**Background**

A rental firm lends class sets of coding robots to schools. It needs a robot car that pupils program with a BBC micro:bit card. Each car meets a new class every week, then comes back to be checked, repaired and charged.

**Goals**

- Reach 0.35 m/s on a level floor, turn on the spot and climb a 10° ramp.
- Follow a line of 19 mm black tape, notice a pale wall 10 cm off either front corner, and measure the distance ahead.
- Sense room light, obey a 38 kHz infrared handset, show colours and play tones.
- Let a pupil fit and remove the card by hand, with its USB socket in reach while fitted.
- Run for two hours of lessons, then recharge overnight by USB without being opened.
- Let the firm's bench replace worn parts with screwdrivers and a soldering iron.

**Constraints**

- 3,000 cars a year.
- Each car, with everything that sticks out, fits a tray compartment 150 x 120 mm and 140 mm high, and weighs under 300 g.
- Supply 5 V, 10 W at most.
- It bears a pupil's hand leaning on its top with 50 N, and a finger pushing its tallest fixed part backward with 10 N.
- The card measures 51.6 x 42 x 1.6 mm, with edge contacts at 1.27 mm pitch.
- Works cost under €35 without the card.
- The maker assembles electronics and has cutting, printing and light machining in house. It buys from moulders, foundries, sheet-metal shops, board makers and component distributors.

The designer's answer:

**What the car must push and bear**

At the 300 g limit a 10° ramp pulls back with 0.3 × 9.81 × sin 10° = 0.51 N. On a 43 mm wheel that is 11 mN·m, or 5.5 per side. Rolling drag at 3% of the weight adds about 1, so each wheel needs 6.5 mN·m.

The hand decides the structure. Its 50 N is some twenty times the car's weight, and may land over one wheel or over the nose.

**Two driven wheels and a ball**

A steered axle needs a servo and linkage and can't turn on the spot. Two driven wheels steer by their difference in speed. The third contact is a ball 77 mm ahead of the axle. A swivel wheel would swing round at each reversal, and it would have to fit with its fork under a board only 14.9 mm above the floor.

**The circuit board is the chassis**

A moulded chassis would add a large tool and still need a circuit board on top. The cost aim settles it: the 120 x 90.7 x 1.6 mm FR4 board carries everything. Wheel cut-outs leave a 66 mm strip at the axle. With the hand in the middle of the deck, the rear pillars put 15.5 N × 29 mm = 450 N·mm into that strip, about 16 MPa.

The motors lie on top of the board. Under it, they would lift it by 11.6 mm and take the line sensors too far from the floor. As built, the sensors' faces are 7.9 mm up. They sit 11.2 mm apart, so their lenses all lie within the 19 mm tape.

**Gearmotors and wheels**

The drive is a bought N20 gearmotor at about 51:1. At 5 V it runs 200 rpm free, so π × 0.043 × 200/60 = 0.45 m/s. It gives 10 mN·m continuously and 41 stalled, against the 6.5 needed. A 75:1 box at 137 rpm reaches only 0.31 m/s.

A 19 mm wheel wholly outside the gearbox would have its middle at least 9.5 mm from the face plate. A hollow hub reaches back over the gearbox and cuts this to 3.7 mm. With 50 N on one wheel the 3 mm shaft then sees 185 N·mm at the face plate, about 70 MPa. Its inner journal is only 0.8 mm thick. The 1.4 mm bush has 0.06 mm of play, so the shaft tilts and the journal takes 50 × 3.1/6.2 = 25 N, some 3 mm from the output gear: about 1,500 MPa, and it bends. The gearmotor needs a longer bush, or the wheel its own bearing, and then this load needs a test. Width over the tyres stays at 107 mm.

Hubs and motor brackets are ABS mouldings. At 6,000 of each a year, small tools pay, and the D bore, nut pockets and motor key come without further work. The tyre is natural rubber, hollow for grip on hard floors, and moulded round a loose core. The hub's inner ribs end as twelve teeth, which could serve an optical encoder. None is fitted, to save cost.

**A nose that rolls any way**

The 12 mm steel ball runs against four 3 mm balls in a nylon housing. A hand on the deck's front edge puts 50 × 73/77 = 47 N on it. A 2.5 mm acrylic spacer closes the housing and sets its height. M2 x 12 screws hold both the caster and the motor brackets, which saves a screw size.

**Cell, card and power**

Disposable cells would have to be bought and changed for every rental. One 18650 cell charges in place. Its holder is 84 mm long over the solder feet, and lengthwise there are only 82.5 mm between the tail and the card socket. It lies across the board, between axle and caster, which keeps its weight inside the three contacts.

The card stands upright in a bought 40-way socket and passes through a 10 x 55 mm slot in the deck. Its buttons reach 58.1 mm ahead of the axle and the slot ends at 58.7, so it passes straight through. The top of the card, with its USB socket, stays above the deck.

The worst load on the 5 V rail is 1.24 A: motors stalled 0.6, LED ring 0.29, the rest 0.35. The step-up gives 1.6 A. On USB, 0.5 A of charging brings the total to 1.74 A, or 8.7 W.

**A deck that light passes through**

Four bought M3 x 35 brass pillars hold the deck 8.5 mm above the tyres. The LED ring hangs under it and shines through, so the sheet must be clear. It is 4 mm polycarbonate, which needs no moulding tool. It chars under a laser, so it is routed, at more cost than laser-cut acrylic.

With the hand in the middle, the deck carries about 570 N·mm beside the cable hole, where some 44 mm of width is left: 5 MPa. The front is weaker. Ahead of the card slot a 55 mm bridge has 10.9 mm of material beside the head's screw hole. Taken as simply supported, it sees 50 × 55/4 = 688 N·mm, about 24 MPa. In 2.5 mm acrylic this would be about 60. Acrylic breaks at about 70, and the hole's edge sees more, so under a pupil's hand or in a fall it could crack and cut. Polycarbonate bends rather than splinters. The head's back face stands 64.5 mm ahead of the axle, which leaves 2.6 mm of deck in front of its tab slots. Another 1.5 mm forward would leave only about 1.

**A head held by one screw**

The ultrasonic module is screwed to an upright plate, also of 4 mm polycarbonate, with two tabs in the deck and an M3 screw into a captive nut. A 10 N push at the top, 46.8 mm up, gives 468 N·mm. The screw stands 2 mm from the tipping edge, so it pulls with up to 234 N. The nut then presses on the plate with about 27 MPa. In a 2.5 mm plate the screw would stand 1.25 mm from the edge and pull with 374 N, which would bring this to about 65.

The module's four M1.6 x 5 screws go in from behind, into threads tapped in the plate. Two M1.6 x 6 screws hold the LED ring to the deck in the same way, from below, with 2.4 mm of thread; the next length would stick out of the deck's top. Nuts here would need a small spanner, which the bench doesn't use.

**Wires**

No wire crosses a moving joint. Four jumpers run from the sensor over the card and through the 20 mm deck hole; three loop behind the tail from the ring. They plug in, so the bench can replace one without soldering. Each motor has two short tinned links soldered to the board.

**Assembly and service**

The board is populated first. Then come the motors and brackets, the caster, the wheels, the pillars and the cell. The wires are plugged into the board, head and ring are built onto the deck, and the deck is screwed down. The sensor's plugs go on above it, and the card goes in last. A driver reaches the infrared range trimmers through two deck holes; the trimmers themselves are not in the model yet. Tyres peel off by hand. The cell needs the card out, the sensor wires unplugged and four deck screws undone.

**Check against the brief**

- Speed: met, 0.45 m/s free; rolling drag, 1 of the 41 mN·m, takes about 2% off.
- Turning on the spot: met by the layout.
- Ramp: torque met, 6.5 of 10 mN·m; grip to be tested.
- Line, corner walls and distance: to be tested. The trimmers set the range of the second.
- Colours: met, by the RGB headlights; the LED ring adds to them once its LEDs are drawn. Tones: not shown, since the buzzer on the 5 V rail is not drawn and must still be placed. Light and handset: to be tested, since the photocell sits under the smoked deck and the handset's receiver faces backward.
- Card by hand: to be tested. The sensor's wires loop over the slot and must be held aside, and only 8.3 mm of the card stands above the deck to pull on. USB in reach: met, with the wires held aside. The two front buttons and the display sit below the deck and are reached from the front.
- Two hours and overnight charge: to be tested with the chosen cell, whose capacity must first be worked out from the average current. The car's own USB charging socket is missing from the model and must open at the board's edge.
- Bench repair: met with screwdrivers and an iron, since all seven nuts (four at the brackets, two at the caster, one in the head) sit captive in pockets. The sensor and the ring screw into M1.6 threads in the polycarbonate; how many repairs such small threads outlast is to be tested. Motors, card socket and cell holder need the iron.
- Size: met, about 132 x 107 x 120 mm over the wire loops.
- Mass: met, about 255 g by estimate.
- Supply: met, 8.7 W.
- Hand: missed with all 50 N on one wheel, where the shaft's inner journal bends; the bracket must be worked out for the same load. The middle of the deck sees only 5 MPa; its front bridge, at about 24, is to be tested. A hand behind the axle tips the car onto its tail, which needs a skid there or the firm's word that tipping is allowed.
- Finger: to be tested at the nut, once a tightening torque is set, since the screw's preload presses on the same faces.
- Cost: not shown until the parts list is priced against the €35. It is served by the board as chassis, flat sheet parts and motors without encoders. Routing the polycarbonate takes some back.
- Volume: served by small moulds for the shaped parts and no tools for the flat ones.

Some weak spots stay open. The open gearboxes and unsealed caster can collect hair: the gearboxes need covers, the caster cleaning at the weekly check. Pupils can snag the wire loops, which need clips clear of the card slot. Without encoders the car may drift off a straight course; the firm has yet to say how much it allows.

design.py (build123d, millimetres) builds the pieces and their assembly, and ends with product, the parts list, where each made piece names the folder of its shop programs. Its other words: bodies: what moves as one, the first standing still; joins: how the copies of a body hold; joints: a tree, each at 0 in the pose drawn; flexible: thin and springy; couples: gears, screws, belts and cables; rolls: how it runs on the floor; cables: drawn only; order: each copy with the way it comes from, and how far; show: about six seconds of the product at work; along: threaded on before the wire is fixed; yearly: how many are made in a year; spec: the ratings, loads, sizes and flows of such a product; drives: what moves each axis. Part 1 of 2:

FILE: design.py
"""Two-wheel coding robot for the BBC micro:bit. x forward, y left, z up; origin on the floor under the middle of the axle."""
from math import cos, hypot, radians, sin, sqrt, tan

from build123d import *


BASE = (Align.CENTER, Align.CENTER, Align.MIN)
HANG = (Align.CENTER, Align.CENTER, Align.MAX)
SIDES = (-1, 1)  # right, left
DRAFT, ROOT_R = 1, 0.5  # mouldings
PITCH = 2.54  # pin headers
SHEET, SPACER_T = 4, 2.5  # polycarbonate of the deck and head, acrylic of the caster spacer
M3_HOLE, M2_HOLE, M16_HOLE, LEAD_HOLE = 3.2, 2.2, 1.8, 1.0
M3_CUT, M16_CUT = 3.4, 1.6  # screw holes in the polycarbonate; the M1.6 ones are tapped
M2_NUT_POCKET = 4.1  # across flats

# Wheels: own axis z, pointing outward, z = 0 in the middle of the tread
WHEEL_D, TYRE_W, TRACK = 43, 19, 88
AXLE_Z = WHEEL_D / 2
SHOULDER_R, TREAD_DEPTH, BLOCKS, GROOVE_W, GROOVE_BOW, GROOVE_STEP = 3.5, 1.4, 20, 2.1, 0.9, 0.5
TYRE_MOUTH_R = 15.1
TYRE_ROOM_R = 18
TYRE_GRIP = 0.6  # on the diameter: the beads are stretched 2%
HUB_R, HUB_W, HUB_WALL, HUB_FACE = 14.2, 11.2, 1.6, 1.8
RIDGE_R, RIDGE_W = 15, 8.4
DISH_R, DISH_DEPTH, BOSS_FACE_R, HUB_EDGE_R = 12, 0.3, 4, 0.6
BOSS_D, BOSS_L = 5.4, 8.2
TEETH, TOOTH_W, TOOTH_IN_R, TOOTH_OUT_R, TOOTH_H = 12, 3.4, 11, 13.5, 2.8
SLIT_L = 7.2
SLIT_W = 1
SHAFT_GRIP = 0.03
RIB_D, RIB_CRUSH, RIB_ANGLES = 0.6, 0.1, (210, 330)  # crush ribs in the bore hold the shaft against the flat

# N20 gearmotor: own axis z, z = 0 on the face plate
MOTOR_W, MOTOR_H, GEARBOX_L, CAN_L, CAP_L = 12, 10, 9, 13.8, 1.2
SHAFT_D, SHAFT_FLAT, SHAFT_L = 3, 2.5, 9.3
PLATE_T, MID_PLATE_Z = 0.8, -6
CAN_WALL, ROTOR_SHAFT_D, ROTOR_R, STACK_Z, STACK_L = 0.5, 1, 3.6, -19.5, 8
GEAR_CENTRES, GEAR_PIN_D, GEAR_PLAY = 3.6, 0.6, 0.06
GEAR_PINS = [(3, -2), (-3, 2)]
GEAR_POSTS = [(4.3, 3.2), (-4.3, -3.2)]
STAGES = [(15, 32), (14, 33), (13, 35), (10, 38)]  # pinion and wheel, 51.45 : 1 in all
TAG_X, TAG_L = 3.5, 1.8
FACE_Y = TRACK / 2 + HUB_W / 2 - SHAFT_L
CAP_Z = -GEARBOX_L - CAN_L - CAP_L

# Main board
BOARD_L, BOARD_W, BOARD_T, TAIL_W, TAIL_X = 120, 90.7, 1.6, 87, -32.5
NOSE_X, NOSE_R, CHEEK_R = TAIL_X + BOARD_L, 64, 28
WELL_L, WELL_Y = 47, 33
BOARD_TOP = AXLE_Z - MOTOR_H / 2
BOARD_Z = BOARD_TOP - BOARD_T

# Standoffs, M3 x 35
POST_L, POST_AF, POST_THREAD, POST_DRILLED = 35, 4.7, 7, 9
POST_XS, POST_Y = (-29, 53.5), 39.5
POSTS = [(x, side * POST_Y) for x in POST_XS for side in SIDES]

# Deck
DECK_Z = BOARD_TOP + POST_L
DECK_TOP = DECK_Z + SHEET
DECK_REAR, DECK_FRONT = -33, 73
DECK_TAIL_Y, DECK_WAIST, DECK_SHOULDER = 46.5, (0, 30), (56.7, 44.7)  # corners before rounding
DECK_TAIL_R, DECK_WAIST_R, DECK_SHOULDER_R = 4, 32, 6
SPARE_HOLES, RANGE_TRIMMERS = ([(x, side * 33) for side in SIDES] for x in (-26.5, 54))  # a driver reaches the trimmers through the front pair
CABLE_HOLE_D = 20
CARD_SLOT_X, CARD_SLOT = 53.7, (10, 55)

# Head plate: own x across, y up from the deck's top face
HEAD_X, HEAD_W, HEAD_H, HEAD_CORNER = 64.5, 50.4, 46.8, 3.8
NECK_W, NECK_H, JAW_H, TAB_W = 30, 12.6, 25.2, 9
RELIEF_R, NUT_RELIEF_R = 0.5, 0.8  # in the loaded corners of the tabs' slots and the nut's pocket
TAB_PLAY, TAB_END_PLAY = 0.3, 2 * RELIEF_R  # the slots take the thickest sheet, and their round corners lie beyond the tabs' square ones
T_SLOT, T_NUT_Y, T_NUT_POCKET = (3.2, 8.5), 3.6, (5.7, 3)  # high enough for the round corners that a 1 mm cutter leaves
EYE_H, EYE_HOLE_D = 33.8, 16.5
HEADER_WINDOW, CRYSTAL_WINDOW, WINDOW_Y = (11.8, 4), (12.8, 4.4), 7.7

# HC-SR04 ultrasonic module: own z forward, z = 0 on the board's front
SONAR_BOARD, SONAR_T, SONAR_HOLES = (45.4, 20.4), 1.2, (42.4, 17.2)
EYE_D, EYE_L, EYE_SPACING, MESH_D, MESH_T = 16, 12, 26, 13, 0.6
SONAR_PIN_Z, SONAR_HEADER_Y = -4.2, 8.6
EYE_LEAD_PITCH, CRYSTAL_LEAD_PITCH = 10, 4.9

# LED ring
RING_X, RING_OUT_R, RING_IN_R, RING_LED_R, RING_SCREW_R, RING_LEDS = 8, 29.8, 20.5, 24.7, 27.3, 18
RING_GAP = 2  # nylon spacers keep the LEDs off the deck
RING_HEADER, RING_TAB = (-32.5, 6), (12, 11)
RING_Z = DECK_Z - RING_GAP - BOARD_T

# Motor bracket: own z = 0 under the feet, y = 0 through the screws, +y toward the wheel
BRACKET_Y, BRACKET_IN, BRACKET_OUT, BRACKET_W, BRACKET_H = 26.5, 4.8, 7.7, 15.6, 11.6
EAR_X, EAR_R, EAR_H, EAR_SEAT = 10.1, 3.4, 3, 1.5
KEY_W, KEY_H = 1.9, 0.7  # drops between the gearbox plates
BRACKET_NIP = 0.2  # the feet stand this far off the board, so that the screws squeeze the motor
BRACKET_Z, ROOF_H = BOARD_TOP + BRACKET_NIP, MOTOR_H - BRACKET_NIP

# Ball caster: own z = 0 on the floor
CASTER_X, BALL_D, BALL_PLAY, CUP_D, CUP_Z, CUP_MOUTH_D = 77, 12, 0.3, 16, 1.5, 9.4
CASTER_TOP = BOARD_Z - SPACER_T
CASTER_SCREW_Y, CASTER_EAR_W, CASTER_EAR_Z = 8.7, 7, 5.3
CASTER_W = 23
CASTER_NUT_Z = 6.9
CUP_SLIT_W, CUP_SLIT_Z = 1.6, 7.2
PEA_D, PEA_ANGLES = 3, (45, 135, 225, 315)  # support balls
PEA_PLAY = 0.3
PEA_Z = CASTER_TOP - PEA_D / 2
PEA_R = sqrt(((BALL_D + PEA_D) / 2) ** 2 - (PEA_Z - BALL_D / 2) ** 2)
SPACER_L, SPACER_EAR_W = 26, 8.6

# 18650 cell and its holder, Keystone 1042 pattern: own y along the cell, z = 0 on the board
CELL_X, CELL_D, CELL_L, HOLDER_FLOOR = 39.2, 18.4, 65, 1.4
HOLDER_W, HOLDER_L, HOLDER_H, HOLDER_END, HOLDER_LOW, HOLDER_CLIP_L, HOLDER_CLIP_H = 20.6, 77, 15.3, 3.4, 8, 52.8, 14
BAY_D, HOLDER_BARB = 18.7, 0.4  # takes the largest 18650 of IEC 60086
HOLDER_PEGS = [((-8, -36.13), 2.39), ((8, -27.62), 3.45), ((-8, 27.62), 3.45)]  # place and hole of its three bosses
PEG_PLAY = 0.2
LEAF_W, LEAF_T, LEAF_FOOT, WING_W, WING_H, WING_Z = 3.6, 0.3, 4.5, 7.8, 2.8, 5.1
LEAF_PRESS = 0.6  # each leaf presses on the cell with about 6 N
CELL_H = HOLDER_FLOOR + CELL_D / 2

# BBC micro:bit V1.5: own x across, y up from the contact edge, z = 0 on the front
CARD_W, CARD_H, CARD_T, CARD_X, CARD_Z = 51.6, 42, 1.6, 53.9, 21.8
CARD_HOLE_XS, CARD_HOLE_Y, CARD_HOLE_D = (-21.8, -11.5, 0, 11.5, 21.8), 6.8, 4
MATRIX_Y, MATRIX_PITCH, BUTTON_X, BUTTON_Y, BUTTON_H = 20, 4, 20.3, 21, 3.3
BUTTON_W, BUTTON_COVER_T, BUTTON_STUDS, BUTTON_STUD_D, KEY_D = 6.2, 0.2, 4.4, 1.2, 3.5
SOCKET, SOCKET_H, CONTACTS, CONTACT_PITCH, SOCKET_PEG_Y = (6.2, 57), 10.6, 40, 1.27, 27
CONTACT_W, CONTACT_T, TAIL_REACH = 0.5, 0.25, 4.5
FORK_X, FORK_H, FORK_PRESS = 1.9, 9.2, 0.2
SOCKET_X = CARD_X - CARD_T / 2

# Leaded parts of the main board: x, y and the way they face
LAMP_D, LAMP_L, LAMP_H, LAMP_SETBACK, LAMP_LEAD_PITCH = 10, 13.5, 6.3, 3, 1.8
HEADLIGHTS = [(64, side * 25, 0) for side in SIDES]
IR_HEADING = 50
EMITTER_H, EMITTER_SETBACK = 4.8, 1.6
EMITTERS = [(60.8, side * 34.8, side * IR_HEADING) for side in SIDES]
RECEIVERS = [(71, side * 35, side * IR_HEADING) for side in SIDES] + [(-29.3, -26.3, 180)]
LINE_SENSORS = [(65.6, side * 5.6, 0) for side in SIDES]
LINE_SENSOR, LINE_SENSOR_LEADS = (5.8, 10.2, 7), (2.54, 5.5)  # Vishay TCRT5000
LINE_CLIP_X, LINE_CLIP_HOLE, LINE_KEY = 1.9, 2.5, (2.45, -4.65)  # its two snap clips and its keying pin
PHOTOCELL, PHOTOCELL_LEADS = (-20.8, -25, 0), 3.4
SONAR_PORT, RING_PORT, BUS_PORT, SPARE_PORT = (-11.2, -14.8, 0), (-17.5, -13.6, 0), (-11.2, 14.8, 0), (-17.5, 13.6, 0)
PORT_H, PLUG_L, PIN_W, WIRE_D = 8.5, 14, 0.64, 1.3
MOTOR_PADS = [(x, side * 11.5) for side in SIDES for x in (-TAG_X, TAG_X)]


def row(count, pitch=PITCH):
    """Places of a centred row."""
    return [(k - (count - 1) / 2) * pitch for k in range(count)]


def on_board(spot, z=BOARD_TOP):
    return Location((spot[0], spot[1], z), (0, 0, spot[2]))


def lead_holes(spot, ys, x=0):
    return [tuple((on_board(spot) * Pos(x, y)).position)[:2] for y in ys]


def polar(r, angle):
    return r * cos(radians(angle)), r * sin(radians(angle))


# ---------------------------------------------------------------- made pieces


def make_main_board():
    with BuildPart() as board:
        with BuildSketch() as outline:
            with Locations((NOSE_X - NOSE_R, 0)):
                Circle(NOSE_R)
            with Locations((WELL_L / 2, 0)):
                Rectangle(BOARD_L, BOARD_W, align=(Align.MIN, Align.CENTER), mode=Mode.INTERSECT)
            fillet(outline.vertices().group_by(Axis.X)[1], CHEEK_R)
            Rectangle(WELL_L, 2 * WELL_Y)
            with Locations((TAIL_X, 0)):
                Rectangle(-TAIL_X - WELL_L / 2, TAIL_W, align=(Align.MIN, Align.CENTER))
            fillet(outline.vertices().filter_by_position(Axis.X, TAIL_X, WELL_L / 2), 1)
        extrude(amount=BOARD_T)
        with BuildSketch():
            with Locations(POSTS):
                Circle(M3_HOLE / 2)
            with Locations([(end * EAR_X, side * BRACKET_Y) for end in SIDES for side in SIDES], [(CASTER_X, side * CASTER_SCREW_Y) for side in SIDES]):
                Circle(M2_HOLE / 2)
            leads = [(SOCKET_X, side * SOCKET_PEG_Y) for side in SIDES] + MOTOR_PADS + lead_holes(PHOTOCELL, row(2, PHOTOCELL_LEADS))
            for spots, ys in ((HEADLIGHTS, row(4, LAMP_LEAD_PITCH)), (EMITTERS, row(2)), (RECEIVERS + [RING_PORT, SPARE_PORT], row(3)), ([SONAR_PORT, BUS_PORT], row(4))):
                leads += [hole for spot in spots for hole in lead_holes(spot, ys)]
            leads += [hole for spot in LINE_SENSORS for x in row(2, LINE_SENSOR_LEADS[0]) for hole in lead_holes(spot, row(2, LINE_SENSOR_LEADS[1]), x)]
            leads += [hole for spot in LINE_SENSORS for hole in lead_holes(spot, [-LINE_KEY[1]], LINE_KEY[0])]
            with Locations(leads):
                Circle(LEAD_HOLE / 2)
            with Locations([hole for spot in LINE_SENSORS for side in SIDES for hole in lead_holes(spot, [0], side * LINE_CLIP_X)]):
                Circle(LINE_CLIP_HOLE / 2)
            for (x, y), hole in HOLDER_PEGS:
                with Locations((CELL_X + x, y)):
                    Circle(hole / 2)
        extrude(amount=BOARD_T, mode=Mode.SUBTRACT)
    return board.part


def make_ring_board():
    with BuildPart() as ring:
        with BuildSketch() as outline:
            Circle(RING_OUT_R)
            with Locations((RING_HEADER[0] - 2.5, RING_HEADER[1])):
                Rectangle(*RING_TAB, align=(Align.MIN, Align.CENTER))
            fillet(outline.vertices().filter_by(lambda v: v.X < 0), 1)
            Circle(RING_IN_R, mode=Mode.SUBTRACT)
            with GridLocations(2 * RING_SCREW_R, 0, 2, 1):
                Circle(M16_HOLE / 2, mode=Mode.SUBTRACT)
            with Locations(lead_holes((*RING_HEADER, 0), row(3))):
                Circle(LEAD_HOLE / 2, mode=Mode.SUBTRACT)
        extrude(amount=BOARD_T)
    return ring.part


def make_deck():
    with BuildPart() as deck:
        with BuildSketch() as outline:
            with BuildLine():
                half = [(DECK_REAR, DECK_TAIL_Y), DECK_WAIST, DECK_SHOULDER]
                edge = Polyline(*[(x, -y) for x, y in reversed(half)], *half)
                ThreePointArc(edge @ 1, (DECK_FRONT, 0), edge @ 0)
            make_face()
            for (x, _), radius in zip(half, (DECK_TAIL_R, DECK_WAIST_R, DECK_SHOULDER_R)):
                fillet(outline.vertices().filter_by_position(Axis.X, x - 0.01, x + 0.01), radius)
            with Locations(POSTS, SPARE_HOLES, RANGE_TRIMMERS, (HEAD_X + SHEET / 2, 0)):
                Circle(M3_CUT / 2, mode=Mode.SUBTRACT)
            with Locations((RING_X, 0)):
                Circle(CABLE_HOLE_D / 2, mode=Mode.SUBTRACT)
                with GridLocations(2 * RING_SCREW_R, 0, 2, 1):
                    Circle(M16_CUT / 2, mode=Mode.SUBTRACT)
            with Locations((CARD_SLOT_X, 0)):
                RectangleRounded(*CARD_SLOT, 0.8, mode=Mode.SUBTRACT)
            with Locations([(HEAD_X + SHEET / 2, y) for y in row(2, NECK_W - TAB_W)]):
                RectangleRounded(SHEET + TAB_PLAY, TAB_W + TAB_END_PLAY, RELIEF_R, mode=Mode.SUBTRACT)
        extrude(amount=SHEET)
    return deck.part


def make_head_plate():
    with BuildPart() as head:
        with BuildSketch():
            half = [(NECK_W / 2 - TAB_W, 0), (NECK_W / 2 - TAB_W, -SHEET), (NECK_W / 2, -SHEET), (NECK_W / 2, NECK_H), (HEAD_W / 2, JAW_H),
                    (HEAD_W / 2, HEAD_H - HEAD_CORNER), (HEAD_W / 2 - HEAD_CORNER, HEAD_H)]
            Polygon(*half, *[(-x, y) for x, y in reversed(half)], align=None)
            Rectangle(*T_SLOT, align=(Align.CENTER, Align.MIN), mode=Mode.SUBTRACT)
            with Locations((0, T_NUT_Y)):
                Rectangle(*T_NUT_POCKET, align=(Align.CENTER, Align.MIN), mode=Mode.SUBTRACT)  # ISO 4032 M3 nut
            with Locations((0, T_NUT_Y + NUT_RELIEF_R)):
                SlotCenterToCenter(T_NUT_POCKET[0], 2 * NUT_RELIEF_R, mode=Mode.SUBTRACT)
            with Locations((0, EYE_H)):
                with GridLocations(EYE_SPACING, 0, 2, 1):
                    Circle(EYE_HOLE_D / 2, mode=Mode.SUBTRACT)
                with GridLocations(*SONAR_HOLES, 2, 2):
                    Circle(M16_CUT / 2, mode=Mode.SUBTRACT)
                with Locations((0, WINDOW_Y)):
                    SlotOverall(*HEADER_WINDOW, mode=Mode.SUBTRACT)
                with Locations((0, -WINDOW_Y)):
                    SlotOverall(*CRYSTAL_WINDOW, mode=Mode.SUBTRACT)
        extrude(amount=SHEET)
    return head.part


def make_caster_spacer():
    with BuildPart() as spacer:
        with BuildSketch() as outline:
            Circle(CUP_D / 2)
            SlotOverall(SPACER_L, SPACER_EAR_W, rotation=90)
            fillet(outline.vertices().filter_by(lambda v: abs(hypot(v.X, v.Y) - CUP_D / 2) < 0.01 and abs(v.Y) > 1), 1.5)
            with GridLocations(0, 2 * CASTER_SCREW_Y, 1, 2):
                Circle(M2_HOLE / 2, mode=Mode.SUBTRACT)
        extrude(amount=SPACER_T)
    return spacer.part


def d_section(grip=0):
    """The gearmotor's 3 mm D shaft, flat toward +y."""
    with BuildSketch() as section:
        Circle((SHAFT_D - grip) / 2)
        with Locations((0, SHAFT_FLAT - SHAFT_D / 2 - grip / 2)):
            Rectangle(SHAFT_D, SHAFT_D, align=(Align.CENTER, Align.MIN), mode=Mode.SUBTRACT)
    return section.sketch


def make_hub():
    face, floor, lean = HUB_W / 2, HUB_W / 2 - HUB_FACE, tan(radians(DRAFT))
    boss_end = face - BOSS_L
    with BuildPart() as hub:
        with BuildSketch(Plane.XZ) as section:
            ridge_edge = RIDGE_R - lean * RIDGE_W / 2
            Polygon((0, face), (0, boss_end), (BOSS_D / 2, boss_end), (BOSS_D / 2 + lean * (floor - boss_end), floor),
                    (HUB_R - HUB_WALL - lean * (floor + face), floor), (HUB_R - HUB_WALL, -face), (HUB_R, -face), (HUB_R, -RIDGE_W / 2),
                    (ridge_edge, -RIDGE_W / 2), (RIDGE_R, 0), (ridge_edge, RIDGE_W / 2), (HUB_R, RIDGE_W / 2), (HUB_R, face),
                    (DISH_R + DISH_DEPTH, face), (DISH_R, face - DISH_DEPTH), (BOSS_FACE_R + DISH_DEPTH, face - DISH_DEPTH), (BOSS_FACE_R, face), align=None)
            fillet(section.vertices().filter_by_position(Axis.Y, floor - 0.01, floor + 0.01), ROOT_R)
            fillet(section.vertices().group_by(Axis.Y)[-1].sort_by(Axis.X)[-1], HUB_EDGE_R)
        revolve(axis=Axis.Z)
        with BuildSketch(Plane.XY.offset(floor)):  # ribs that end as the teeth of the inner rim
            with PolarLocations((TOOTH_IN_R + TOOTH_OUT_R) / 2, TEETH):
                Rectangle(TOOTH_OUT_R - TOOTH_IN_R + 0.4, TOOTH_W + 0.4)
        extrude(amount=-(floor + face + TOOTH_H), taper=DRAFT)
        with BuildSketch(Plane.XY.offset(boss_end)):
            add(d_section(SHAFT_GRIP))
            with Locations([polar((SHAFT_D + RIB_D) / 2 - RIB_CRUSH, angle) for angle in RIB_ANGLES]):
                Circle(RIB_D / 2, mode=Mode.SUBTRACT)
        extrude(amount=BOSS_L, mode=Mode.SUBTRACT)
        with BuildSketch(Plane.XY.offset(face)):  # relief slit
            with Locations((0, -SLIT_L / 2)):
                SlotOverall(SLIT_L, SLIT_W, rotation=90)
        extrude(amount=-BOSS_L, taper=-DRAFT / 2, mode=Mode.SUBTRACT)
        with Locations((0, 0, boss_end)):  # lead-in
            Cone(SHAFT_D / 2 + 0.4, SHAFT_D / 2 - 0.6, 1, align=BASE, mode=Mode.SUBTRACT)
    return hub.part


def make_tyre():
    r, side = WHEEL_D / 2, TYRE_W / 2
    with BuildPart() as groove:  # an S across the tread, stepped in the middle
        with BuildSketch(Plane.YZ.offset(r - 5)):
            for way in SIDES:
                with BuildLine():
                    edges = [ThreePointArc(*[(way * (y + shift), way * z) for y, z in ((GROOVE_STEP, -0.3), (GROOVE_STEP + GROOVE_BOW, side / 2), (0, side + 0.5))])
                             for shift in (-GROOVE_W / 2, GROOVE_W / 2)]
                    Line(edges[0] @ 0, edges[1] @ 0)
                    Line(edges[0] @ 1, edges[1] @ 1)
                make_face()
        extrude(amount=6, dir=(1, 0, 0))
        with BuildSketch(Plane.XZ.rotated((0, 0, 180))) as carcass:
            Rectangle(r - TREAD_DEPTH, TYRE_W + 0.6, align=(Align.MIN, Align.CENTER))
            fillet(carcass.vertices().group_by(Axis.X)[-1], SHOULDER_R)
        revolve(axis=Axis.Z, mode=Mode.SUBTRACT)
    with BuildPart() as tyre:
        with BuildSketch(Plane.XZ) as section:
            bead = HUB_R - TYRE_GRIP / 2
            half = [(TYRE_ROOM_R, RIDGE_W / 2), (bead, RIDGE_W / 2), (bead, HUB_W / 2), (TYRE_MOUTH_R, side), (r, side)]
            Polygon(*half, *[(x, -z) for x, z in reversed(half)], align=None)
            fillet(section.vertices().group_by(Axis.X)[-1], SHOULDER_R)
            fillet(section.vertices().filter_by_position(Axis.X, TYRE_ROOM_R - 0.01, TYRE_ROOM_R + 0.01).filter_by_position(Axis.Y, -RIDGE_W / 2, RIDGE_W / 2), 1.5)
        revolve(axis=Axis.Z)
        with PolarLocations(0, BLOCKS):
            add(groove.part, mode=Mode.SUBTRACT)
    return tyre.part


def motor_channel():
    """The bracket's room for the 12 x 10 gearmotor, across the motor's axis."""
    with BuildSketch() as channel:
        top = MOTOR_W / 2 + 0.1
        foot = top + ROOF_H * tan(radians(DRAFT))
        Polygon((-foot, 0), (foot, 0), (top, ROOF_H), (-top, ROOF_H), align=None)
        fillet(channel.vertices().group_by(Axis.Y)[-1], ROOT_R)
    return channel.sketch


def make_motor_bracket():
    with BuildPart() as bracket:
        with BuildSketch():
            with Locations((0, -BRACKET_IN)):
                Rectangle(BRACKET_W, BRACKET_IN + BRACKET_OUT, align=(Align.CENTER, Align.MIN))
        extrude(amount=BRACKET_H, taper=DRAFT)
        fillet(bracket.edges().group_by(Axis.Z)[-1].filter_by(Axis.Y), 1.5)
        with BuildSketch():
            SlotCenterToCenter(2 * EAR_X, 2 * EAR_R)
        extrude(amount=EAR_H, taper=DRAFT)
        extrude(Plane.XZ * motor_channel(), amount=BRACKET_W, both=True, mode=Mode.SUBTRACT)
        with Locations((0, FACE_Y - BRACKET_Y - GEARBOX_L + PLATE_T + KEY_W / 2, ROOF_H)):
            Box(MOTOR_W + 1, KEY_W, KEY_H, align=HANG)
        with BuildSketch(Plane.XZ.offset(BRACKET_IN - 0.2)):  # saddle on the can's round sides
            with Locations((0, ROOF_H)):
                Rectangle(MOTOR_W + 1, 2.8, align=(Align.CENTER, Align.MAX))
            with Locations((0, ROOF_H - MOTOR_H / 2)):
                Circle(MOTOR_W / 2 + 0.1, mode=Mode.SUBTRACT)
        extrude(amount=-2)
        with GridLocations(2 * EAR_X, 0, 2, 1):
            Cylinder(M2_HOLE / 2, EAR_H, align=BASE, mode=Mode.SUBTRACT)
        with BuildSketch(Plane.XY.offset(EAR_SEAT)):  # ISO 4032 M2 nut
            with GridLocations(2 * EAR_X, 0, 2, 1):
                RegularPolygon(M2_NUT_POCKET / 2, 6, major_radius=False, rotation=30)
        extrude(amount=EAR_H - EAR_SEAT, mode=Mode.SUBTRACT)
    return bracket.part


def make_caster_housing():
    centre, socket_r = BALL_D / 2, (BALL_D + BALL_PLAY) / 2
    with BuildPart() as cup:
        with BuildSketch(Plane.XY.offset(CASTER_TOP)):
            Circle(CUP_D / 2)
        extrude(amount=CUP_Z - CASTER_TOP, taper=DRAFT)
        fillet(cup.edges().sort_by(Axis.Z)[0], 1.5)
        with BuildSketch(Plane.XY.offset(CASTER_TOP)):
            SlotOverall(CASTER_W, CASTER_EAR_W, rotation=90)
        extrude(amount=CASTER_EAR_Z - CASTER_TOP, taper=DRAFT)
        with BuildSketch(Plane.XZ):  # socket: the ball drops in from above and can't pass the mouth
            with BuildLine():
                lip = (CUP_MOUTH_D / 2, centre - sqrt(socket_r ** 2 - (CUP_MOUTH_D / 2) ** 2))
                Polyline((socket_r, centre), (socket_r + (CASTER_TOP - centre) * tan(radians(DRAFT / 2 + 0.1)), CASTER_TOP), (0, CASTER_TOP), (0, CUP_Z), (lip[0], CUP_Z), lip)
                RadiusArc(lip, (socket_r, centre), -socket_r)
            make_face()
        revolve(axis=Axis.Z, mode=Mode.SUBTRACT)
        with BuildSketch(Plane.XY.offset(CASTER_TOP)):  # pockets of the support balls, which the load pushes against the outer wall
            with PolarLocations(PEA_R - PEA_PLAY / 3, len(PEA_ANGLES), PEA_ANGLES[0]):
                Circle((PEA_D + PEA_PLAY) / 2)
        extrude(amount=-PEA_D - 0.2, taper=DRAFT, mode=Mode.SUBTRACT)
        with BuildSketch(Plane.XY.offset(CASTER_TOP)):
            with PolarLocations(CUP_D / 2 - 1, len(PEA_ANGLES), PEA_ANGLES[0]):
                Rectangle(4, CUP_SLIT_W)
        extrude(amount=CUP_SLIT_Z - CASTER_TOP, taper=DRAFT, mode=Mode.SUBTRACT)
        with GridLocations(0, 2 * CASTER_SCREW_Y, 1, 2):
            Cylinder(M2_HOLE / 2, CASTER_TOP, align=BASE, mode=Mode.SUBTRACT)
        with BuildSketch(Plane.XY.offset(CASTER_NUT_Z)):  # ISO 4032 M2 nut
            with GridLocations(0, 2 * CASTER_SCREW_Y, 1, 2):
                RegularPolygon(M2_NUT_POCKET / 2, 6, major_radius=False)
        extrude(amount=-CASTER_NUT_Z, taper=-DRAFT, mode=Mode.SUBTRACT)
    return cup.part


# ---------------------------------------------------------------- fasteners and balls


def pan_screw(d, length, head_d, head_h):
    """ISO 7045, cross recess."""
    with BuildPart() as screw:
        Cylinder(head_d / 2, head_h, align=BASE)
        fillet(screw.edges().sort_by(Axis.Z)[-1], min(0.55 * head_h, 0.22 * head_d))
        Cylinder(d / 2, length, align=HANG)
        chamfer(screw.edges().sort_by(Axis.Z)[0], 0.12 * d)
        with BuildSketch(Plane.XY.offset(head_h)):
            Rectangle(0.55 * head_d, 0.13 * head_d)
            Rectangle(0.13 * head_d, 0.55 * head_d)
        extrude(amount=-0.6 * head_h, mode=Mode.SUBTRACT)
    return screw.part


def hex_nut(d, flats, height):
    """ISO 4032."""
    with BuildPart() as nut:
        with BuildSketch():
            RegularPolygon(flats / 2, 6, major_radius=False)
        extrude(amount=height)
        with BuildSketch(Plane.XZ):
            Polygon((d / 2, 0), (flats / 2, 0), (0.6 * flats, 0.08 * flats), (0.6 * flats, height - 0.08 * flats), (flats / 2, height), (d / 2, height), align=None)
        revolve(axis=Axis.Z, mode=Mode.INTERSECT)
    return nut.part


def make_standoff():
    with BuildPart() as post:
        with BuildSketch():
            RegularPolygon(POST_AF / 2, 6, major_radius=False)
        extrude(amount=POST_L)
        with BuildSketch(Plane.XZ):  # both ends: chamfer, M3 thread, tap drill and its point
            end = [(0, POST_DRILLED + 0.75), (1.25, POST_DRILLED), (1.25, POST_THREAD), (1.5, POST_THREAD), (1.5, 0), (POST_AF / 2, 0), (POST_AF / 2 + 0.5, 0.5)]
            Polygon(*end, *[(r, POST_L - z) for r, z in reversed(end)], align=None)
        revolve(axis=Axis.Z, mode=Mode.INTERSECT)
    return post.part


def sleeve(outer, bore, length):
    with BuildPart() as tube:
        Cylinder(outer / 2, length, align=BASE)
        Cylinder(bore / 2, length, align=BASE, mode=Mode.SUBTRACT)
    return tube.part


def block(length, width, height):
    with BuildPart() as part:
        Box(length, width, height, align=BASE)
    return part.part


def make_ball(d):
    with BuildPart() as ball:
        Sphere(d / 2)
    return ball.part


# ---------------------------------------------------------------- N20 gearmotor


def can_section(wall=0):
    with BuildSketch() as section:
        Circle(MOTOR_W / 2 - wall)
        Rectangle(MOTOR_W, MOTOR_H - 2 * wall, mode=Mode.INTERSECT)
    return section.sketch


def toothed(stage, wheel):
    """A stage's pinion or wheel, module 0.15."""
    count = STAGES[stage][wheel]
    r = GEAR_CENTRES * count / sum(STAGES[stage]) - 0.02  # the teeth end at the pitch circle
    with BuildSketch() as gear:
        Polygon(*[polar(r - depth, (k + share) * 360 / count) for k in range(count) for depth, share in ((0.2, 0), (0, 0.2), (0, 0.5), (0.2, 0.7))], align=None)
    return gear.sketch


def make_motor_can():
    with BuildPart() as can:
        extrude(Pos(Z=-GEARBOX_L) * can_section(), amount=-CAN_L)
        extrude(Pos(Z=-GEARBOX_L - CAN_WALL) * can_section(CAN_WALL), amount=-CAN_L, mode=Mode.SUBTRACT)
        with Locations((0, 0, -GEARBOX_L)):
            Cylinder(1.5, CAN_WALL, align=HANG, mode=Mode.SUBTRACT)
    return can.part


def make_motor_magnet():
    with BuildPart() as magnet:
        with BuildSketch(Plane.XY.offset(STACK_Z - 0.5)):
            add(can_section(CAN_WALL))
            Circle(ROTOR_R + 0.3, mode=Mode.SUBTRACT)
            with Locations((2, 0)):
                Rectangle(MOTOR_W, MOTOR_H, align=(Align.MIN, Align.CENTER), mode=Mode.INTERSECT)
        extrude(amount=STACK_L + 1)
    return magnet.part


def make_motor_cap():
    with BuildPart() as cap:
        extrude(Pos(Z=CAP_Z) * can_section(), amount=CAP_L)
        with Locations((0, 0, CAP_Z)):
            Cylinder(2.5, 1.2, align=HANG)
            Cylinder(ROTOR_SHAFT_D / 2 + 0.1, 1.8, mode=Mode.SUBTRACT)
        with Locations((0, 0, CAP_Z + CAP_L)):  # seat of the bush
            Cylinder(1.5, 1, align=HANG, mode=Mode.SUBTRACT)
    return cap.part


def make_motor_rotor():
    with BuildPart() as rotor:
        with BuildSketch(Plane.XY.offset(STACK_Z)):  # three-pole armature
            Circle(ROTOR_R)
            with PolarLocations(ROTOR_R, 3):
                Rectangle(3, 0.8, mode=Mode.SUBTRACT)
        extrude(amount=STACK_L)
        with Locations((0, 0, CAP_Z - 0.8)):
            Cylinder(ROTOR_SHAFT_D / 2, -CAP_Z - GEARBOX_L + 2, align=BASE)
        with Locations((0, 0, STACK_Z)):  # commutator
            Cylinder(1.1, 3.2, align=HANG)
        with Locations((0, 0, STACK_Z + STACK_L)):  # thrust collar
            Cylinder(0.9, 1.4, align=BASE)
        extrude(Pos(Z=-8.1) * toothed(0, 0), amount=1.4)
    return rotor.part


def make_gearbox_frame():
    with BuildPart() as frame:
        with BuildSketch(*[Plane.XY.offset(z) for z in (-GEARBOX_L, MID_PLATE_Z, -PLATE_T)]):
            RectangleRounded(MOTOR_W, MOTOR_H, 0.6)
        extrude(amount=PLATE_T)
        with Locations((0, 0, -GEARBOX_L)):
            Cylinder(1.5, PLATE_T, align=BASE, mode=Mode.SUBTRACT)
        with Locations((0, 0, MID_PLATE_Z)):
            Cylinder(0.43, PLATE_T, align=BASE, mode=Mode.SUBTRACT)
            with Locations(GEAR_PINS[0]):
                Cylinder(1.3, PLATE_T, align=BASE, mode=Mode.SUBTRACT)
        Cylinder(1.95, PLATE_T, align=HANG, mode=Mode.SUBTRACT)
        with GridLocations(9, 0, 2, 1):  # M1.6 face holes
            Cylinder(0.8, PLATE_T, align=HANG, mode=Mode.SUBTRACT)
        with Locations(GEAR_POSTS):
            Cylinder(0.9, GEARBOX_L, align=HANG)
        with Locations(GEAR_PINS):
            Cylinder(GEAR_PIN_D / 2, GEARBOX_L, align=HANG)
    return frame.part


def make_cluster(stage, wheel_z, pinion_end, bore):
    """The wheel of one stage with the pinion of the next."""
    with BuildPart() as cluster:
        extrude(Pos(Z=wheel_z) * toothed(stage, 1), amount=0.7)
        extrude(Pos(Z=wheel_z + 0.7) * toothed(stage + 1, 0), amount=pinion_end - wheel_z - 0.7)
        Cylinder((bore + GEAR_PLAY) / 2, GEARBOX_L, align=HANG, mode=Mode.SUBTRACT)
    return cluster.part


def make_output_shaft():
    with BuildPart() as shaft:
        extrude(Pos(Z=-2.6) * toothed(3, 1), amount=1.7)
        with Locations((0, 0, -1)):
            Cylinder(SHAFT_D / 2, SHAFT_L + 1, align=BASE)
        chamfer(shaft.edges().group_by(Axis.Z)[-1], 0.3)
        with Locations((0, SHAFT_FLAT - SHAFT_D / 2, 1)):
            Box(SHAFT_D, SHAFT_D, SHAFT_L, align=(Align.CENTER, Align.MIN, Align.MIN), mode=Mode.SUBTRACT)
        with Locations((0, 0, MID_PLATE_Z)):
            Cylinder(0.4, 4, align=BASE)
    return shaft.part


# ---------------------------------------------------------------- cell, holder, card and socket


def make_cell():
    with BuildPart() as cell:
        Cylinder(CELL_D / 2, CELL_L - 1.2, align=BASE)
        chamfer(cell.edges().filter_by(GeomType.CIRCLE), 0.4)
        Cylinder(3.3, CELL_L, align=BASE)
        with Locations((0, 0, 0), (0, 0, CELL_L - 1.2)):  # edges of the sleeve
            Torus(7, 0.2, mode=Mode.SUBTRACT)
    return cell.part


def make_cell_holder():
    with BuildPart() as holder:
        with BuildSketch(Plane.XZ):
            half = [(HOLDER_W / 2, 0), (HOLDER_W / 2, HOLDER_LOW), (HOLDER_W / 2 - 1.6, HOLDER_H)]
            Polygon(*half, *[(-x, z) for x, z in reversed(half)], align=None)
        extrude(amount=HOLDER_L / 2, both=True)
        with Locations((0, 0, HOLDER_LOW)):
            Box(HOLDER_W, HOLDER_L - 2 * HOLDER_END, HOLDER_H, align=BASE, mode=Mode.SUBTRACT)
        Box(HOLDER_W, HOLDER_CLIP_L, HOLDER_CLIP_H, align=BASE)
        with BuildSketch(Plane.XZ):  # cradle: the side walls snap over the cell
            with Locations((0, HOLDER_FLOOR + BAY_D / 2)):
                Circle(BAY_D / 2)
            lip, flare = CELL_D / 2 - HOLDER_BARB, HOLDER_CLIP_H - 0.5
            Polygon((lip, CELL_H), (lip, flare), (lip + 0.6, flare + 1), (lip + 0.6, HOLDER_H), (-lip - 0.6, HOLDER_H), (-lip - 0.6, flare + 1), (-lip, flare), (-lip, CELL_H), align=None)
        extrude(amount=HOLDER_L / 2 - HOLDER_END, both=True, mode=Mode.SUBTRACT)
        with GridLocations(0, HOLDER_L, 1, 2):  # channels for the leaves and their wings
            Box(LEAF_W + 0.4, 2, HOLDER_H, align=BASE, mode=Mode.SUBTRACT)
            with Locations((0, 0, WING_Z + WING_H / 2)):
                Box(WING_W + 0.2, 2, WING_H + 0.2, mode=Mode.SUBTRACT)
                with GridLocations(WING_W - LEAF_T, 0, 2, 1):
                    Box(LEAF_T, 2 * HOLDER_END, WING_H, mode=Mode.SUBTRACT)
            with Locations((0, 0, HOLDER_H - 1)):
                Box(LEAF_W + 0.4, 2 * HOLDER_END, 1, align=BASE, mode=Mode.SUBTRACT)
        for place, hole in HOLDER_PEGS:
            with Locations(place):
                Cylinder((hole - PEG_PLAY) / 2, BOARD_T, align=HANG)
        chamfer(holder.edges().group_by(Axis.Z)[0], 0.3)
    return holder.part


def make_cell_leaf():
    """Solder foot, riser with wings, and the bow that presses on the cell's end; on the +y side."""
    back, top, tip = HOLDER_L / 2 - 1, HOLDER_H - 1, CELL_L / 2 - LEAF_PRESS
    wall, t = HOLDER_L / 2 - HOLDER_END, LEAF_T
    with BuildPart() as leaf:
        with BuildSketch(Plane.YZ):
            Polygon((back, 0), (back + LEAF_FOOT, 0), (back + LEAF_FOOT, t), (back + t, t), (back + t, top + t), (wall - 0.4, top + t), (tip, CELL_H + 0.8), (tip, CELL_H - 0.8),
                    (wall - 1, 5), (wall - 1 + t, 5.1), (tip + t, CELL_H - 0.7), (tip + t, CELL_H + 0.7), (wall - 0.2, top), (back, top), align=None)
        extrude(amount=LEAF_W / 2, both=True)
        with BuildSketch(Plane.XY.offset(WING_Z)):  # the wings turn in through the holder's wall and are clinched behind it, which backs the riser
            edge = WING_W / 2
            half = [(edge, back + t), (edge, wall), (edge + 1, wall), (edge + 1, wall - t), (edge - t, wall - t), (edge - t, back)]
            Polygon(*[(-x, y) for x, y in half], *reversed(half), align=None)
        extrude(amount=WING_H)
    return leaf.part


def make_card_socket():
    """40-way edge socket at 1.27 pitch for the 1.6 mm card."""
    with BuildPart() as socket:
        with BuildSketch():
            RectangleRounded(*SOCKET, 1)
        extrude(amount=SOCKET_H)
        with BuildSketch(Plane.XY.offset(CARD_Z - BOARD_TOP)):
            Rectangle(CARD_T + 0.1, CARD_W + 0.3)
        extrude(amount=SOCKET_H, mode=Mode.SUBTRACT)
        chamfer(socket.faces().sort_by(Axis.Z)[-1].inner_wires()[0].edges(), 0.4)
        with GridLocations(0, CONTACT_PITCH, 1, CONTACTS):  # a chamber for each contact, and a groove for its tail
            Box(2 * FORK_X, CONTACT_W, FORK_H + 0.5, align=BASE, mode=Mode.SUBTRACT)
            Box(SOCKET[0], CONTACT_W, CONTACT_T, align=(Align.MIN, Align.CENTER, Align.MIN), mode=Mode.SUBTRACT)
        with GridLocations(0, 2 * SOCKET_PEG_Y, 1, 2):
            Cylinder(0.4, BOARD_T + 1, align=HANG)
    return socket.part


def make_socket_contact():
    """A spring fork that pinches the card's edge, with its solder tail toward +x."""
    pinch, t = CARD_T / 2 - FORK_PRESS, CONTACT_T
    tine = [(FORK_X, 4), (pinch + t, FORK_H - 1.2), (pinch + 0.6 + t, FORK_H), (pinch + 0.6, FORK_H), (pinch, FORK_H - 1.2), (FORK_X - t, 4), (FORK_X - t, t)]
    with BuildPart() as contact:
        with BuildSketch(Plane.XZ):
            Polygon((-FORK_X, 0), (TAIL_REACH, 0), (TAIL_REACH, t), (FORK_X, t), *tine, *[(-x, z) for x, z in reversed(tine)], align=None)
        extrude(amount=CONTACT_W / 2, both=True)
    return contact.part


def make_card():
    with BuildPart() as card:
        with BuildSketch():
            RectangleRounded(CARD_W, CARD_H, 3, align=(Align.CENTER, Align.MIN))
            with Locations([(x, CARD_HOLE_Y) for x in CARD_HOLE_XS]):
                Circle(CARD_HOLE_D / 2 + 0.5, mode=Mode.SUBTRACT)
            with Locations([(x, BUTTON_Y) for x in row(2, CARD_W - 2.4)]):
                Circle(0.55, mode=Mode.SUBTRACT)
        extrude(amount=-CARD_T)
        with BuildSketch(Plane.XY.offset(-CARD_T)):  # radio processor, USB processor, motion sensor and crystals
            for x, y, size in ((14, 28, 6), (-13, 26, 5), (19, 12.5, 2), (-21.5, 25, 2.5), (21.5, 34, 2.5)):
                with Locations((x, y)):
                    Rectangle(size, size)
        extrude(amount=-0.9)
    return card.part


def make_button_body():
    with BuildPart() as body:
        Box(BUTTON_W, BUTTON_W, BUTTON_H - BUTTON_COVER_T, align=BASE)
        with GridLocations(BUTTON_STUDS, BUTTON_STUDS, 2, 2):
            Cylinder(BUTTON_STUD_D / 2, BUTTON_H + 0.3, align=BASE)
        with GridLocations(4.5, 6.8, 2, 2):
            Box(0.9, 0.8, 0.5, align=BASE)
    return body.part


def make_button_cover():
    with BuildPart() as cover:
        with BuildSketch():
            RectangleRounded(BUTTON_W, BUTTON_W, 0.4)
            Circle(KEY_D / 2, mode=Mode.SUBTRACT)
            with GridLocations(BUTTON_STUDS, BUTTON_STUDS, 2, 2):
                Circle(BUTTON_STUD_D / 2, mode=Mode.SUBTRACT)
        extrude(amount=BUTTON_COVER_T)
    return cover.part


def make_button_key():
    with BuildPart() as key:
        Cylinder(KEY_D / 2, BUTTON_COVER_T + 0.9, align=BASE)
        fillet(key.edges().sort_by(Axis.Z)[-1], 0.3)
    return key.part


def make_card_usb():
    """Micro USB B, mouth toward +y."""
    with BuildPart() as usb:
        with BuildSketch(Plane.XZ) as shell:
            Rectangle(7.5, 2.5, align=(Align.CENTER, Align.MIN))
            chamfer(shell.vertices().group_by(Axis.Y)[0], 0.8)
        extrude(amount=5.6)
        with BuildSketch(Plane.XZ):
            offset(shell.sketch_local, -0.3, kind=Kind.INTERSECTION)
            with Locations((0, 1.5)):
                Rectangle(5, 0.6, mode=Mode.SUBTRACT)
        extrude(amount=4, mode=Mode.SUBTRACT)
        with Locations([(x, -2, 2.5) for x in row(2, 4.6)]):  # windows for the plug's hooks
            Box(0.7, 1.3, 0.7, mode=Mode.SUBTRACT)
        with Locations((0, 0, 2.35)):  # flared lip
            Box(6, 0.8, 0.3, rotation=(35, 0, 0), align=(Align.CENTER, Align.MIN, Align.CENTER))
    return usb.part


def make_card_battery_socket():
    """JST PH, two-way, mouth toward +y."""
    with BuildPart() as socket:
        Box(8, 6, 5.3, align=(Align.CENTER, Align.MAX, Align.MIN))
        with Locations((0, 0, 0.7)):
            Box(6, 10, 3.9, align=BASE, mode=Mode.SUBTRACT)
        with Locations([(x, -3.5, 5.3) for x in row(2, 3.4)]):
            Box(0.6, 5, 0.6, mode=Mode.SUBTRACT)
        with Locations([(x, -6.8) for x in row(2, 7)]):
            Box(1, 1.6, 2.6, align=BASE)
    return socket.part


# ---------------------------------------------------------------- ultrasonic module


def make_sonar_board():
    with BuildPart() as board:
        Box(*SONAR_BOARD, SONAR_T, align=HANG)
        with GridLocations(*SONAR_HOLES, 2, 2):
            Cylinder(M16_HOLE / 2, SONAR_T, align=HANG, mode=Mode.SUBTRACT)
        with Locations([(x, SONAR_HEADER_Y) for x in row(4)]):
            Cylinder(LEAD_HOLE / 2, SONAR_T, align=HANG, mode=Mode.SUBTRACT)
    return board.part


def make_sonar_can():
    with BuildPart() as can:
        Cylinder(EYE_D / 2, EYE_L, align=BASE)
        fillet(can.edges().sort_by(Axis.Z)[-1], 0.5)
        with BuildSketch(Plane.XZ):  # room round the horn
            Polygon((0, 7.5), (3.4, 9.2), (3.4, 8.8), (1, 6), (MESH_D / 2, 6), (MESH_D / 2, EYE_L), (0, EYE_L), align=None)
        revolve(axis=Axis.Z, mode=Mode.SUBTRACT)
    return can.part


def make_sonar_mesh():
    with BuildPart() as mesh:
        Cylinder(MESH_D / 2, MESH_T / 2, align=HANG)
        with BuildSketch():
            with Locations([(x, y) for x in row(13, 0.95) for y in row(13, 0.95) if hypot(x, y) < MESH_D / 2 - 0.6]):
                Rectangle(0.5, 0.5)
        extrude(amount=-MESH_T, mode=Mode.SUBTRACT)
    return mesh.part


def make_crystal():
    with BuildPart() as crystal:
        with BuildSketch():
            SlotOverall(10.2, 3.7)
        extrude(amount=3.4)
        fillet(crystal.edges().group_by(Axis.Z)[-1], 0.5)
    return crystal.part


def make_sonar_chip():
    """SOIC-14."""
    with BuildPart() as chip:
        Box(8.7, 3.9, 1.6, align=BASE)
        with GridLocations(1.27, 0, 7, 1):
            Box(0.45, 6, 0.7, align=BASE)
    return chip.part


def make_sonar_transistor():
    """SOT-23."""
    with BuildPart() as transistor:
        Box(1.3, 2.9, 1, align=BASE)
        with Locations((0.9, 0), (-0.9, 0.95), (-0.9, -0.95)):
            Box(0.7, 0.4, 0.4, align=BASE)
    return transistor.part


def make_sonar_lead():
    """The clipped end of a lead in its cone of solder."""
    with BuildPart() as lead:
        Cone(1.1, 0.4, 0.8, align=BASE)
        Cylinder(0.35, 1.4, align=BASE)
    return lead.part


def make_sonar_header():
    """Body of the four-way angled pin header; own z off the board's back."""
    with BuildPart() as header:
        Box(4 * PITCH, PITCH, 1.7, align=BASE)
        with GridLocations(PITCH, 0, 4, 1):
            Box(PIN_W, PIN_W, 1.7, align=BASE, mode=Mode.SUBTRACT)
    return header.part


def make_sonar_pin():
    """Through the board, and bent toward +y."""
    reach = -SONAR_PIN_Z - SONAR_T
    with BuildPart() as pin:
        with Locations((0, 0, reach + PIN_W / 2)):
            Box(PIN_W, PIN_W, -SONAR_PIN_Z + 1.5, align=HANG)
        with Locations((0, 0, reach)):
            Box(PIN_W, 7.5, PIN_W, align=(Align.CENTER, Align.MIN, Align.CENTER))
    return pin.part


# ---------------------------------------------------------------- leaded parts: own +x is the way they face, z = 0 on the board


def leads(ys, top, x=0, size=0.5):
    """Legs from 1 mm under the board up to top."""
    with BuildPart(mode=Mode.PRIVATE) as legs:
        with Locations([(x, y, -BOARD_T - 1) for y in ys]):
            Box(size, size, BOARD_T + 1 + top, align=BASE)
    return legs.part


def lying_lamp(d, length, height, setback, ys):
    with BuildPart() as lamp:
        with BuildSketch(Plane.XZ.offset(0)):
            with BuildLine():
                shoulder = (setback + length - d / 2, height + d / 2)
                Polyline((setback + length, height), (setback, height), (setback, height + d / 2 + 0.45), (setback + d / 5, height + d / 2 + 0.45), (setback + d / 5, shoulder[1]), shoulder)
                RadiusArc(shoulder, (setback + length, height), d / 2)
            make_face()
        revolve(axis=Axis((0, 0, height), (1, 0, 0)))
        with Locations([(0, y, height) for y in ys]):
            Box(setback + 0.5, 0.5, 0.5, align=(Align.MIN, Align.CENTER, Align.CENTER))
        add(leads(ys, height + 0.25))
    return lamp.part


def make_headlight():
    return lying_lamp(LAMP_D, LAMP_L, LAMP_H, LAMP_SETBACK, row(4, LAMP_LEAD_PITCH))


def make_ir_emitter():
    return lying_lamp(5, 8.6, EMITTER_H, EMITTER_SETBACK, row(2))

def make_ir_receiver():
    with BuildPart() as receiver:
        with Locations((0, 0, 1.7)):
            Box(3.9, 6, 6.95, align=BASE)  # Vishay Mold package, 5.6 over the lens
        with Locations((1.45, 0, 5.7)):
            Sphere(2.2, arc_size1=0, rotation=(0, 90, 0), align=None)
        add(leads(row(3), 2))
    return receiver.part


def make_line_sensor():
    """TCRT5000, seated on the board, lenses toward +z."""
    width, length, height = LINE_SENSOR
    side, barb, hooked = width / 2, LINE_CLIP_X + LINE_CLIP_HOLE / 2 + 0.3, -BOARD_T - 0.1
    with BuildPart() as sensor:
        with BuildSketch() as outline:
            Rectangle(width, length)
            chamfer(outline.vertices().group_by(Axis.Y)[-1], 1.6)
        extrude(amount=height)
        with Locations([(0, y, height) for y in row(2, 4.4)]):
            Cylinder(1.8, 2, align=HANG, mode=Mode.SUBTRACT)
        with Locations([(0, y, height - 1.7) for y in row(2, 4.4)]):
            Sphere(1.5)
        with Locations([(x, 0, height) for x in row(2, width)]):  # grooves beside the light barrier
            Box(1, 1, height - 2.5, align=HANG, mode=Mode.SUBTRACT)
        with BuildSketch(Plane.XZ):  # snap clips
            Polygon((side - 0.7, 0), (side - 0.7, -3.5), (side - 0.3, -3.5), (barb, hooked), (side, hooked), (side, 0), align=None)
            mirror(about=Plane.YZ)
        extrude(amount=0.6, dir=(0, 1, 0), both=True)
        with Locations(LINE_KEY):
            Cylinder((LEAD_HOLE - PEG_PLAY) / 2, 1, align=HANG)
        for x in row(2, LINE_SENSOR_LEADS[0]):
            add(leads(row(2, LINE_SENSOR_LEADS[1]), 2, x))
    return sensor.part


def make_photocell():
    with BuildPart() as cell:
        with BuildSketch(Plane.XY.offset(1.6)):
            Circle(2.6)
            Rectangle(4.3, 6, mode=Mode.INTERSECT)
        extrude(amount=2)
        add(leads(row(2, PHOTOCELL_LEADS), 2))
    return cell.part


def make_port(ways):
    """Female header, 2.54 pitch."""
    with BuildPart() as port:
        Box(PITCH, ways * PITCH + 0.4, PORT_H, align=BASE)
        with Locations([(0, y, PORT_H) for y in row(ways)]):
            Box(PIN_W - 0.04, PIN_W - 0.04, 6.5, align=HANG, mode=Mode.SUBTRACT)
        with BuildSketch(Plane.XY.offset(PORT_H)):
            with GridLocations(0, PITCH, 1, ways):
                Rectangle(1.7, 1.7)
        extrude(amount=-0.7, taper=40, mode=Mode.SUBTRACT)
        add(leads(row(ways), 1))
    return port.part


def make_ring_header():
    """Three-way pin header, 2.54 pitch."""
    with BuildPart() as header:
        Box(PITCH, 3 * PITCH, 1.5, align=BASE)
        add(leads(row(3), 7.5, size=PIN_W))
    return header.part


def make_plug(male):
    """Crimp housing of a jumper wire: mouth on z = 0, wire out of the top."""
    with BuildPart() as plug:
        Box(2.5, 2.5, PLUG_L, align=BASE)
        with Locations((-1.25, 0, 4)):  # window of the catch
            Box(0.7, 1.5, 5.5, align=BASE, mode=Mode.SUBTRACT)
        with Locations((0, 0, PLUG_L)):
            Box(1.7, 1.7, 1, align=HANG, mode=Mode.SUBTRACT)
        if male:
            Box(PIN_W, PIN_W, 6, align=HANG)
        else:
            Box(PIN_W - 0.04, PIN_W - 0.04, 6.5, align=BASE, mode=Mode.SUBTRACT)
    return plug.part


# ---------------------------------------------------------------- places

FLIP = Rot(180, 0, 0)
ROUND = [Rot(0, 0, 0), Rot(0, 0, 180)]  # right drive, left drive
WHEELS = [turn * Pos(0, -TRACK / 2, AXLE_Z) * Rot(90, 0, 0) for turn in ROUND]
MOTORS = [turn * Pos(0, -FACE_Y, AXLE_Z) * Rot(90, 0, 0) for turn in ROUND]
BRACKETS = [turn * Pos(0, -BRACKET_Y, BRACKET_Z) * Rot(0, 0, 180) for turn in ROUND]
EARS = [(end * EAR_X, side * BRACKET_Y) for side in SIDES for end in SIDES]
FACING = Plane((0, 0, 0), x_dir=(0, 1, 0), z_dir=(1, 0, 0)).location
HEAD = Pos(HEAD_X, 0, DECK_TOP) * FACING
SONAR = HEAD * Pos(0, EYE_H)
SONAR_BACK = SONAR * Pos(Z=-SONAR_T) * Rot(0, 180, 0)
SONAR_SCREWS = [(x, y) for x in row(2, SONAR_HOLES[0]) for y in row(2, SONAR_HOLES[1])]
SONAR_CHIPS = [(-19.2, 0, 90), (-0.5, 0.5, 0), (17.5, 0.5, 0)]
SONAR_PASSIVES = ([(x, y, 0) for x in (-8, 7.8) for y in row(7, 2.1)] + [(x, -8.7, 0) for x in (9.5, 12.7, 15.9)] + [(x, 8.4, 0) for x in (9.5, 14.3)]
                  + [(20.3, y, 0) for y in (-5, 5.2)] + [(-18, y, 0) for y in (-6.2, 6.2)])
SONAR_TRANSISTORS = [(17, y, 0) for y in (-5.6, 5.8)]
SONAR_LEADS = [(x, y) for x in row(2, EYE_SPACING) for y in row(2, EYE_LEAD_PITCH)] + [(x, -WINDOW_Y) for x in row(2, CRYSTAL_LEAD_PITCH)]
CARD = Pos(CARD_X, 0, CARD_Z) * FACING
CARD_BACK = CARD * Pos(Z=-CARD_T) * Rot(0, 180, 0)
BUTTONS = [CARD * Pos(side * BUTTON_X, BUTTON_Y) for side in SIDES] + [CARD_BACK * Pos(10.7, CARD_H - 4)]
CARD_PASSIVES = [(x, y, 90) for x in (-8, 3, 21.5) for y in (27.5, 30)] + [(x, 33, 0) for x in (-17, -14.5, -12, -4, -1.5)]
HOLDER = Pos(CELL_X, 0, BOARD_TOP)
RING_SCREWS = [RING_X + x for x in row(2, 2 * RING_SCREW_R)]
RING_PINS = (RING_X + RING_HEADER[0], RING_HEADER[1])
SONAR_PLUG_X, SONAR_PLUG_Z = HEAD_X + SONAR_PIN_Z, DECK_TOP + EYE_H + SONAR_HEADER_Y + 1.5
PORT_TOP, RING_PLUG_Z = BOARD_TOP + PORT_H, RING_Z - 1.5
UP, DOWN, AHEAD, ASTERN = [0, 0, 1], [0, 0, -1], [1, 0, 0], [-1, 0, 0]


def sonar_wire(k, finish):
    """Wire k of the four-way ribbon: up behind the head, across the card, through the deck."""
    pin, lane = row(4)[3 - k], row(4, WIRE_D + 0.05)[k]
    rise = (1.2, 0.3, -0.9, -2.1)[k]
    way = [([SONAR_PLUG_X, pin, SONAR_PLUG_Z + PLUG_L - 1], UP), ([SONAR_PLUG_X - 6.3, 0.3 * pin + 0.8, SONAR_PLUG_Z + 18.3 + rise], [-1, 0, 0]), ([45.8 - 0.2 * rise, 2 + lane, 102], [0, 0.1, -1]),
           ([48.2, 7 + lane, 79], [0, 0.1, -1]), ([42.6, 7.5 + lane, 64], [-0.7, -0.1, -0.75]), ([24, 1 + lane, DECK_TOP + 3.3], [-1, -0.35, -0.1]), ([4.5, -3.6 + lane, 53.4], [-1, -0.35, -0.45]),
           ([-6.5, -10 + 1.3 * lane, 46], [-0.7, -0.6, -0.7]), ([SONAR_PORT[0], SONAR_PORT[1] + row(4)[k], PORT_TOP + PLUG_L - 1], DOWN)]
    return {"d": WIRE_D, "finish": finish, "through": [["chassis", *step] for step in way]}


def ring_wire(k, finish):
    """Wire k of the ring's lead: down from the header, out behind the tail, over into its port."""
    pin, lane = row(3)[2 - k], row(3, WIRE_D + 0.05)[2 - k]
    way = [([RING_PINS[0], RING_PINS[1] + pin, RING_PLUG_Z - PLUG_L + 1], DOWN), ([-27, 8 + lane, 24.5], [-0.45, 0, -1]), ([-36, 4.8 + lane, 19.2], [-1, -0.45, 0]),
           ([-43.2, -2.6 + lane, 34], [-0.05, -0.35, 1]), ([-38.5, -10 + lane, 47.4], [0.75, -0.35, 0.6]), ([-28, -12.5 + lane, 49.4], [1, -0.15, -0.15]),
           ([RING_PORT[0], RING_PORT[1] + pin, PORT_TOP + PLUG_L - 1], DOWN)]
    return {"d": WIRE_D, "finish": finish, "through": [["chassis", *step] for step in way]}


def motor_wire(x, y):
    """A stiff tinned link that stands in the board and is soldered to the motor's tag."""
    side = 1 if y > 0 else -1
    way = [([x, side * (FACE_Y + CAP_Z - TAG_L), AXLE_Z], [0, -side, 0]), ([x, y, BOARD_TOP], DOWN)]
    return {"d": 0.8, "finish": "tin", "through": [["chassis", *step] for step in way]}


if __name__ == "__main__":
    m3_screw, m2_screw, sonar_screw, ring_screw = pan_screw(3, 8, 5.6, 2.4), pan_screw(2, 12, 4, 1.6), pan_screw(1.6, 5, 3.2, 1.3), pan_screw(1.6, 6, 3.2, 1.3)
    m2_nut = hex_nut(2, 4, 1.6)
    standoff, hub, tyre, bracket = make_standoff(), make_hub(), make_tyre(), make_motor_bracket()
    can, magnet, cap, rotor, frame, shaft = make_motor_can(), make_motor_magnet(), make_motor_cap(), make_motor_rotor(), make_gearbox_frame(), make_output_shaft()
    first, second, third = make_cluster(0, -8.1, -4.2, GEAR_PIN_D), make_cluster(1, -5.1, -2.7, 0.8), make_cluster(2, -3.6, -0.9, GEAR_PIN_D)
    rotor_bush, output_bush, tag = sleeve(3, ROTOR_SHAFT_D + GEAR_PLAY, 1), sleeve(3.9, SHAFT_D + GEAR_PLAY, PLATE_T + 0.6), block(0.3, 1.5, TAG_L)
    pea, leaf, contact, ring_spacer = make_ball(PEA_D), make_cell_leaf(), make_socket_contact(), sleeve(3.2, 1.7, RING_GAP)
    eyelet, pixel, button, key = sleeve(CARD_HOLE_D + 1, CARD_HOLE_D, CARD_T), block(0.9, 1.9, 0.6), make_button_body(), make_button_key()
    cover, transistor, sonar_lead = make_button_cover(), make_sonar_transistor(), make_sonar_lead()
    eye, mesh, chip, passive, sonar_pin = make_sonar_can(), make_sonar_mesh(), make_sonar_chip(), block(1.6, 0.8, 0.5), make_sonar_pin()
    headlight, emitter, receiver, line_sensor = make_headlight(), make_ir_emitter(), make_ir_receiver(), make_line_sensor()
    port_3, port_4, pin_plug, socket_plug = make_port(3), make_port(4), make_plug(True), make_plug(False)

    assembly = Compound(children=[
        Pos(Z=BOARD_Z) * make_main_board(),  # Main board-1
        Pos(Z=DECK_Z) * make_deck(),  # Deck-1
        HEAD * make_head_plate(),  # Head plate-1
        Pos(RING_X, 0, RING_Z) * make_ring_board(),  # Ring board-1
        Pos(CASTER_X, 0, CASTER_TOP) * make_caster_spacer(),  # Caster spacer-1
        Pos(CASTER_X, 0) * make_caster_housing(),  # Caster housing-1
        *[Pos(x, y, BOARD_TOP) * standoff for x, y in POSTS],  # Standoff
        *[place * hub for place in WHEELS],  # Hub
        *[place * tyre for place in WHEELS],  # Tyre
        *[place * bracket for place in BRACKETS],  # Motor bracket
        Pos(CASTER_X, 0, BALL_D / 2) * make_ball(BALL_D),  # Caster ball-1
        *[Pos(CASTER_X, 0, PEA_Z) * Pos(*polar(PEA_R, angle)) * pea for angle in PEA_ANGLES],  # Support ball
        *[place * can for place in MOTORS],  # Motor can
